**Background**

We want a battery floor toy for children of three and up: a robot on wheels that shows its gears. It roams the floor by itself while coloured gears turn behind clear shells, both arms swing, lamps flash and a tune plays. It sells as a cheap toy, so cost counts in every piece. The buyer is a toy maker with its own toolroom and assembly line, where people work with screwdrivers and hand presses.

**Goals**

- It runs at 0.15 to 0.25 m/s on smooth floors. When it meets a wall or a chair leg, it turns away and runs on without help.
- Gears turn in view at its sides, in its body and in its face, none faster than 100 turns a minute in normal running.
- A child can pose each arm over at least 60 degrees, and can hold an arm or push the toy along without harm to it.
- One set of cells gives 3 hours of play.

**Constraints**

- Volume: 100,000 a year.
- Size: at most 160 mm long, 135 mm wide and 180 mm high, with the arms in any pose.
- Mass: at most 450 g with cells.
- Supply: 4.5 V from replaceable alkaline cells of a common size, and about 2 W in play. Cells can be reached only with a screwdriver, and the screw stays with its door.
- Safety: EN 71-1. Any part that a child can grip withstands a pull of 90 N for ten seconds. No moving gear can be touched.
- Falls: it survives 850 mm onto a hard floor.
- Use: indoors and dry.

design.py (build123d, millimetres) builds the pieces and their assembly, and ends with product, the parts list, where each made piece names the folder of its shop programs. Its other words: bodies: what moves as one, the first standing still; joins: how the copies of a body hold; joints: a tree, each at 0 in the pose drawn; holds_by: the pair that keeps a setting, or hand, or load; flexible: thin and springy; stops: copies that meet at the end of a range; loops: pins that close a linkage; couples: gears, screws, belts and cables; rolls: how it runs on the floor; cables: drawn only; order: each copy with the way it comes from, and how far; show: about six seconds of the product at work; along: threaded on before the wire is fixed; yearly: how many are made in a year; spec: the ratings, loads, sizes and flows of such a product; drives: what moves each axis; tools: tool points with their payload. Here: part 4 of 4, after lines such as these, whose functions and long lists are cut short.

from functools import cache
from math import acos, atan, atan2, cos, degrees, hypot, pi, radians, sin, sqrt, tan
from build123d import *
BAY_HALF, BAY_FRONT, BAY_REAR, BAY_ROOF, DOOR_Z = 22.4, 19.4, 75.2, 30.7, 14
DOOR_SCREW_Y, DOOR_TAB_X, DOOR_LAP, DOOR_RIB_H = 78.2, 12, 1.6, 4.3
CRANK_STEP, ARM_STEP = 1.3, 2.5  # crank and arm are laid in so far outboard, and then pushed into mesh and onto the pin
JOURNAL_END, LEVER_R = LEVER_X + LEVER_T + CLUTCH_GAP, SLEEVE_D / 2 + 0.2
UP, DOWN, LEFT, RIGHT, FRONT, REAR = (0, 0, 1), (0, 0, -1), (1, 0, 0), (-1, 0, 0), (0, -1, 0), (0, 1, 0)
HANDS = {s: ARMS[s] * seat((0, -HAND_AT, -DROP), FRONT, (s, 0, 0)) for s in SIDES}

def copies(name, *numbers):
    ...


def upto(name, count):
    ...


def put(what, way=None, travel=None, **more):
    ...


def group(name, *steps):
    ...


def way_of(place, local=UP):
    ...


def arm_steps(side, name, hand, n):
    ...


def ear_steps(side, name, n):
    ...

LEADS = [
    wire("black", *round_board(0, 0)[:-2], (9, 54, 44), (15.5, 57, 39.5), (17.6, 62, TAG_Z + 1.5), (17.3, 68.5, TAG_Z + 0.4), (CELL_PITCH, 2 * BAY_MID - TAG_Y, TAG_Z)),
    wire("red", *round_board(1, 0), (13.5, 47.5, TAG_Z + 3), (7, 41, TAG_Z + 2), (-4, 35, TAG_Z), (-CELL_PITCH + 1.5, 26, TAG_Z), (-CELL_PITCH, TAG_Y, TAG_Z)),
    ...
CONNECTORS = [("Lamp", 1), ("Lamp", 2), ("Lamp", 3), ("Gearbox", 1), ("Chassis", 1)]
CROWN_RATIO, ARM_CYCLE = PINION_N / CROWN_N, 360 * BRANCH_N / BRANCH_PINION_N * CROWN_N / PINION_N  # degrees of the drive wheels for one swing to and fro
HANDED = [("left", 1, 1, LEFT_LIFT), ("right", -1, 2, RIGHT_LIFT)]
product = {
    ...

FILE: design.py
    "tools": [{"on": copy, "at": list((HANDS[s] * Pos(0, 0, tip)).position), "payload_kg": 0} for copy, s, tip in (("Fist-1", 1, 18.5), ("Cannon-1", -1, 8))],  # neither hand grips
    # Supply: three AA cells, 4.5 V; 0.5 A with all on at full load, 1.1 A stalled. Chassis plug: cells, then a resettable 1.1 A fuse against shorts, the slide switch, and a transistor against reversed cells.
    # Motor (gearbox plug): 0.35 A, 0.9 A stalled, behind a diode that keeps its voltage off the rail when the toy is pushed. The chip switches it, reads its shunt, stops it after a second over 0.5 A, and starts it again five seconds later.
    # Speaker (chassis plug): 100 mA in pulses, by a transistor. Four 2 V lamps, 13 mA each on fresh cells and 5 mA on spent ones:
    # a steady one on the gearbox (gearbox plug), and on the chip's outputs one behind each dome and one in the torso (a plug each). Each has a pair of leads.
    "cables": LEADS,
    # Every gear is pressed with an anvil on its shaft: the flat and link gears' through the gearbox's floor, the upright mitre's through its lid, the chest gear's while the case is open,
    # and the wheel gears' with a fork behind the collar. Case front and torso front lie in nests that also bear the arms.
    # Bores and teeth are greased, and each unit's leads are soldered before it goes in; the steps give only the moves
    "order": [
        group("axle", put("Axle-1"), put("Mitre gear-1", LEFT, 20), put("Drive wheel-1", LEFT, 12), put("Drive wheel-2", RIGHT, 12), put("Tyre-1", LEFT, 8), put("Tyre-2", RIGHT, 8)),
        group("turret shaft", put("Turret shaft-1"), put("Spur gear-1", UP, 16), put("Branch pinion-1", UP, 12)),
        group("motor", put(["Motor-1", "Motor shaft-1"]), put("Motor pinion-1", LEFT, 12)),
        group("branch", put("Branch shaft-1"), put("Branch gear-1", DOWN, 12)),
        *[group(f"{name} flat shaft", put(f"Flat shaft-{n}"), put(f"Pinion-{n}", DOWN, 25)) for name, s, n, lift in HANDED],
        *[group(f"{name} wheel shaft", put(f"Wheel shaft-{n}"), put(f"Crown-{n}", (-s, 0, 0), 8)) for name, s, n, lift in HANDED],
        group("gearbox", put("Gearbox base-1"), put(upto("Gear pin", 2), UP, 20), put("@turret shaft", UP, 35), put("@branch", UP, 25),
              put("Second gear-1", UP, 25), put("First gear-1", UP, 22), put("@motor", UP, 25), put("@left wheel shaft", UP, 15), put("@right wheel shaft", UP, 15), put("@left flat shaft", UP, 25), put("@right flat shaft", UP, 25),
              put("Gearbox lid-1", UP, 25), put(upto("Lid screw", 3), UP, 18), put("Link gear-1", UP, 8), put(upto("Flat gear", 2), UP, 8),
              put("Turret cup-1", DOWN, 20), put("Mitre gear-2", DOWN, 15), put("@axle", DOWN, 20), put("Turret cover-1", DOWN, 15), put(upto("Turret screw", 2), DOWN, 15), put("Lamp-3", UP, 8)),
        group("board", put("Board-1"), put([f"{name} socket-{n}" for name, n in CONNECTORS], UP, 8)),
        group("front bridge", put("Bridge contact-1"), put("Cell spring-2", REAR, 8)), group("rear bridge", put("Bridge contact-2"), put("Cell spring-1", FRONT, 8)), group("minus contact", put("End contact-2"), put("Cell spring-3", FRONT, 8)),
        group("spindle", put("Spindle-1"), put("Spindle pinion-1", DOWN, 50), put("Spindle pinion-2", UP, 30), put("Link gear-2", DOWN, 12)),
        group("chest shaft", put("Chest shaft-1"), put("Crown-3", REAR, 8)),
        *[group(f"{name} crank", put(f"Crank shaft-{n}"), put(f"Crown-{n + 4}", (-s, 0, 0), 8), put(f"Crank-{n}", (s, 0, 0), 8)) for name, s, n, lift in HANDED],
        group("case rear", put("Case rear-1"), put("Lamp-4", FRONT, 18)),
        group("jack shaft", put("Jack shaft-1"), put("Crown-4", REAR, 8), put("Eye spur-1", FRONT, 12)),
        group("left eye", put("Eye shaft-1"), put("Yellow eye gear-1", FRONT, 8)),
        group("eyes", put("Eye plate-1"), put("@left eye", FRONT, 20), put("Eye spur-2", REAR, 8), put("Eye pin-1", REAR, 12), put("Red eye gear-1", FRONT, 10), put("@jack shaft", REAR, 15)),
        ear_steps(1, "Left", 1), ear_steps(-1, "Right", 2), arm_steps(1, "Left", "Fist-1", 1), arm_steps(-1, "Right", "Cannon-1", 2),
        group("neck", put("Head bottom-1"), put("Neck-1", DOWN, 10), put(upto("Neck screw", 2), UP, 25)),
        group("case and head", put("Case front-1"), put("@chest shaft", REAR, 30), put(upto("Waist gear", 2), FRONT, 10), put("Chest gear-1", FRONT, 12), put("@spindle", REAR, 20),
              *[put(f"@{name} crank", path=[[s * CRANK_STEP, 0, 0], [0, 20, 0]]) for name, s, n, lift in HANDED], put("@case rear", REAR, 15), put(upto("Case screw", 4), REAR, 20),
              put("@neck", UP, 25), put("Pinion-3", UP, 15), put("@eyes", UP, 25), put("Window-1", UP, 25), put("@left ear", UP, 20), put("@right ear", UP, 20), put("Head top-1", UP, 30), put(upto("Head screw", 3), DOWN, 25)),
        group("upper body", put("Torso front-1"), put("@case and head", REAR, 45), *[put(f"@{name} arm", path=[[s * ARM_STEP, 0, 0], [0, LEVER_R + 0.5, 0], [s * 30, 0, 0]]) for name, s, n, lift in HANDED],
              put("Torso rear-1", REAR, 45), put(upto("Torso screw", 4), REAR, 35), put("Hood-1", FRONT, 70)),
        *[group(f"{name} rim", put(f"Rim-{n}"), put(f"Lamp-{n}", (-s, 0, 0), 12)) for name, s, n, lift in HANDED],
        put("Chassis-1"), put("End contact-1", DOWN, 30), put("@front bridge", DOWN, 30), put("@rear bridge", DOWN, 30), put("@minus contact", DOWN, 30),
        put(upto("Roller", 2), DOWN, 15), put("Roller pin-1", LEFT, 15), put("Roller pin-2", RIGHT, 15),
        put("Slider-1", UP, 30), put(["Switch-1", "Switch lever-1"], UP, 25), put(upto("Switch screw", 2), UP, 20), put([f"Speaker {part}-1" for part in ("basket", "cone", "gasket", "terminals")], UP, 15), put("@board", UP, 15), put(upto("Board screw", 2), UP, 12),
        put("Chassis plug-1", UP, 10), put("Grille-1", UP, 20),
        put("@gearbox", UP, 45), put(upto("Gearbox screw", 4), DOWN, 25), put("Gearbox plug-1", UP, 10),
        *[step for name, s, n, lift in HANDED for step in (put(f"@{name} rim", (s, 0, 0), 25), put(copies("Rim screw", 2 * n - 1, 2 * n), (s, 0, 0), 20), put(f"Wheel gear-{n}", (s, 0, 0), 15), put(f"Dome-{n}", (s, 0, 0), 15), put(f"Lamp plug-{n}", UP, 10))],
        put("@upper body", UP, 45), put(upto("Hood screw", 4), DOWN, 45), put("Lamp plug-3", UP, 10), put("Tail cover-1", path=[[0, 0.2, 3.5], [0, 70, 0]]), put(upto("Tail screw", 4), DOWN, 45),
        put(upto("Cell", 3), DOWN, 30), put("Retaining washer-1", DOWN, 10), put("Battery door-1", turn={"at": [0, BAY_FRONT - DOOR_LAP, DOOR_Z], "axis": list(LEFT), "angle": -15}, path=[[0, 4, -1], [0, 0, -15]]), put("Door screw-1", DOWN, 15)],
    "show": [{"light": True, "seconds": 0.4}, {"move": {"turret shaft": -ARM_CYCLE / 2, "turret": ARM_CYCLE / 2}, "seconds": 2, "steady": True},
             {"move": {"turret shaft": -ARM_CYCLE / 2 - 360}, "seconds": 0.8, "steady": True}, {"move": {"turret shaft": -ARM_CYCLE, "turret": ARM_CYCLE - 360}, "seconds": 1.6, "steady": True},
             {"move": {"left pose": -30, "right pose": -20}, "seconds": 0.8}],
    "spec": {"grams": 420, "volts": 4.5, "watts": 2, "run_hours": 3, "use": "toy", "drop_mm": 850,  # the mass, with cells, is an estimate
             # The pull of EN 71-1. It lasts ten seconds, and head, torso or base is held next to the part; only its force can be stated here
             "loads": [{"on": copy, "newtons": 90, "way": list(way)} for copy, way in (("Left ear-1", LEFT), ("Dome-1", LEFT), ("Roller-1", LEFT), ("Fist-1", way_of(HANDS[1])))]},
}
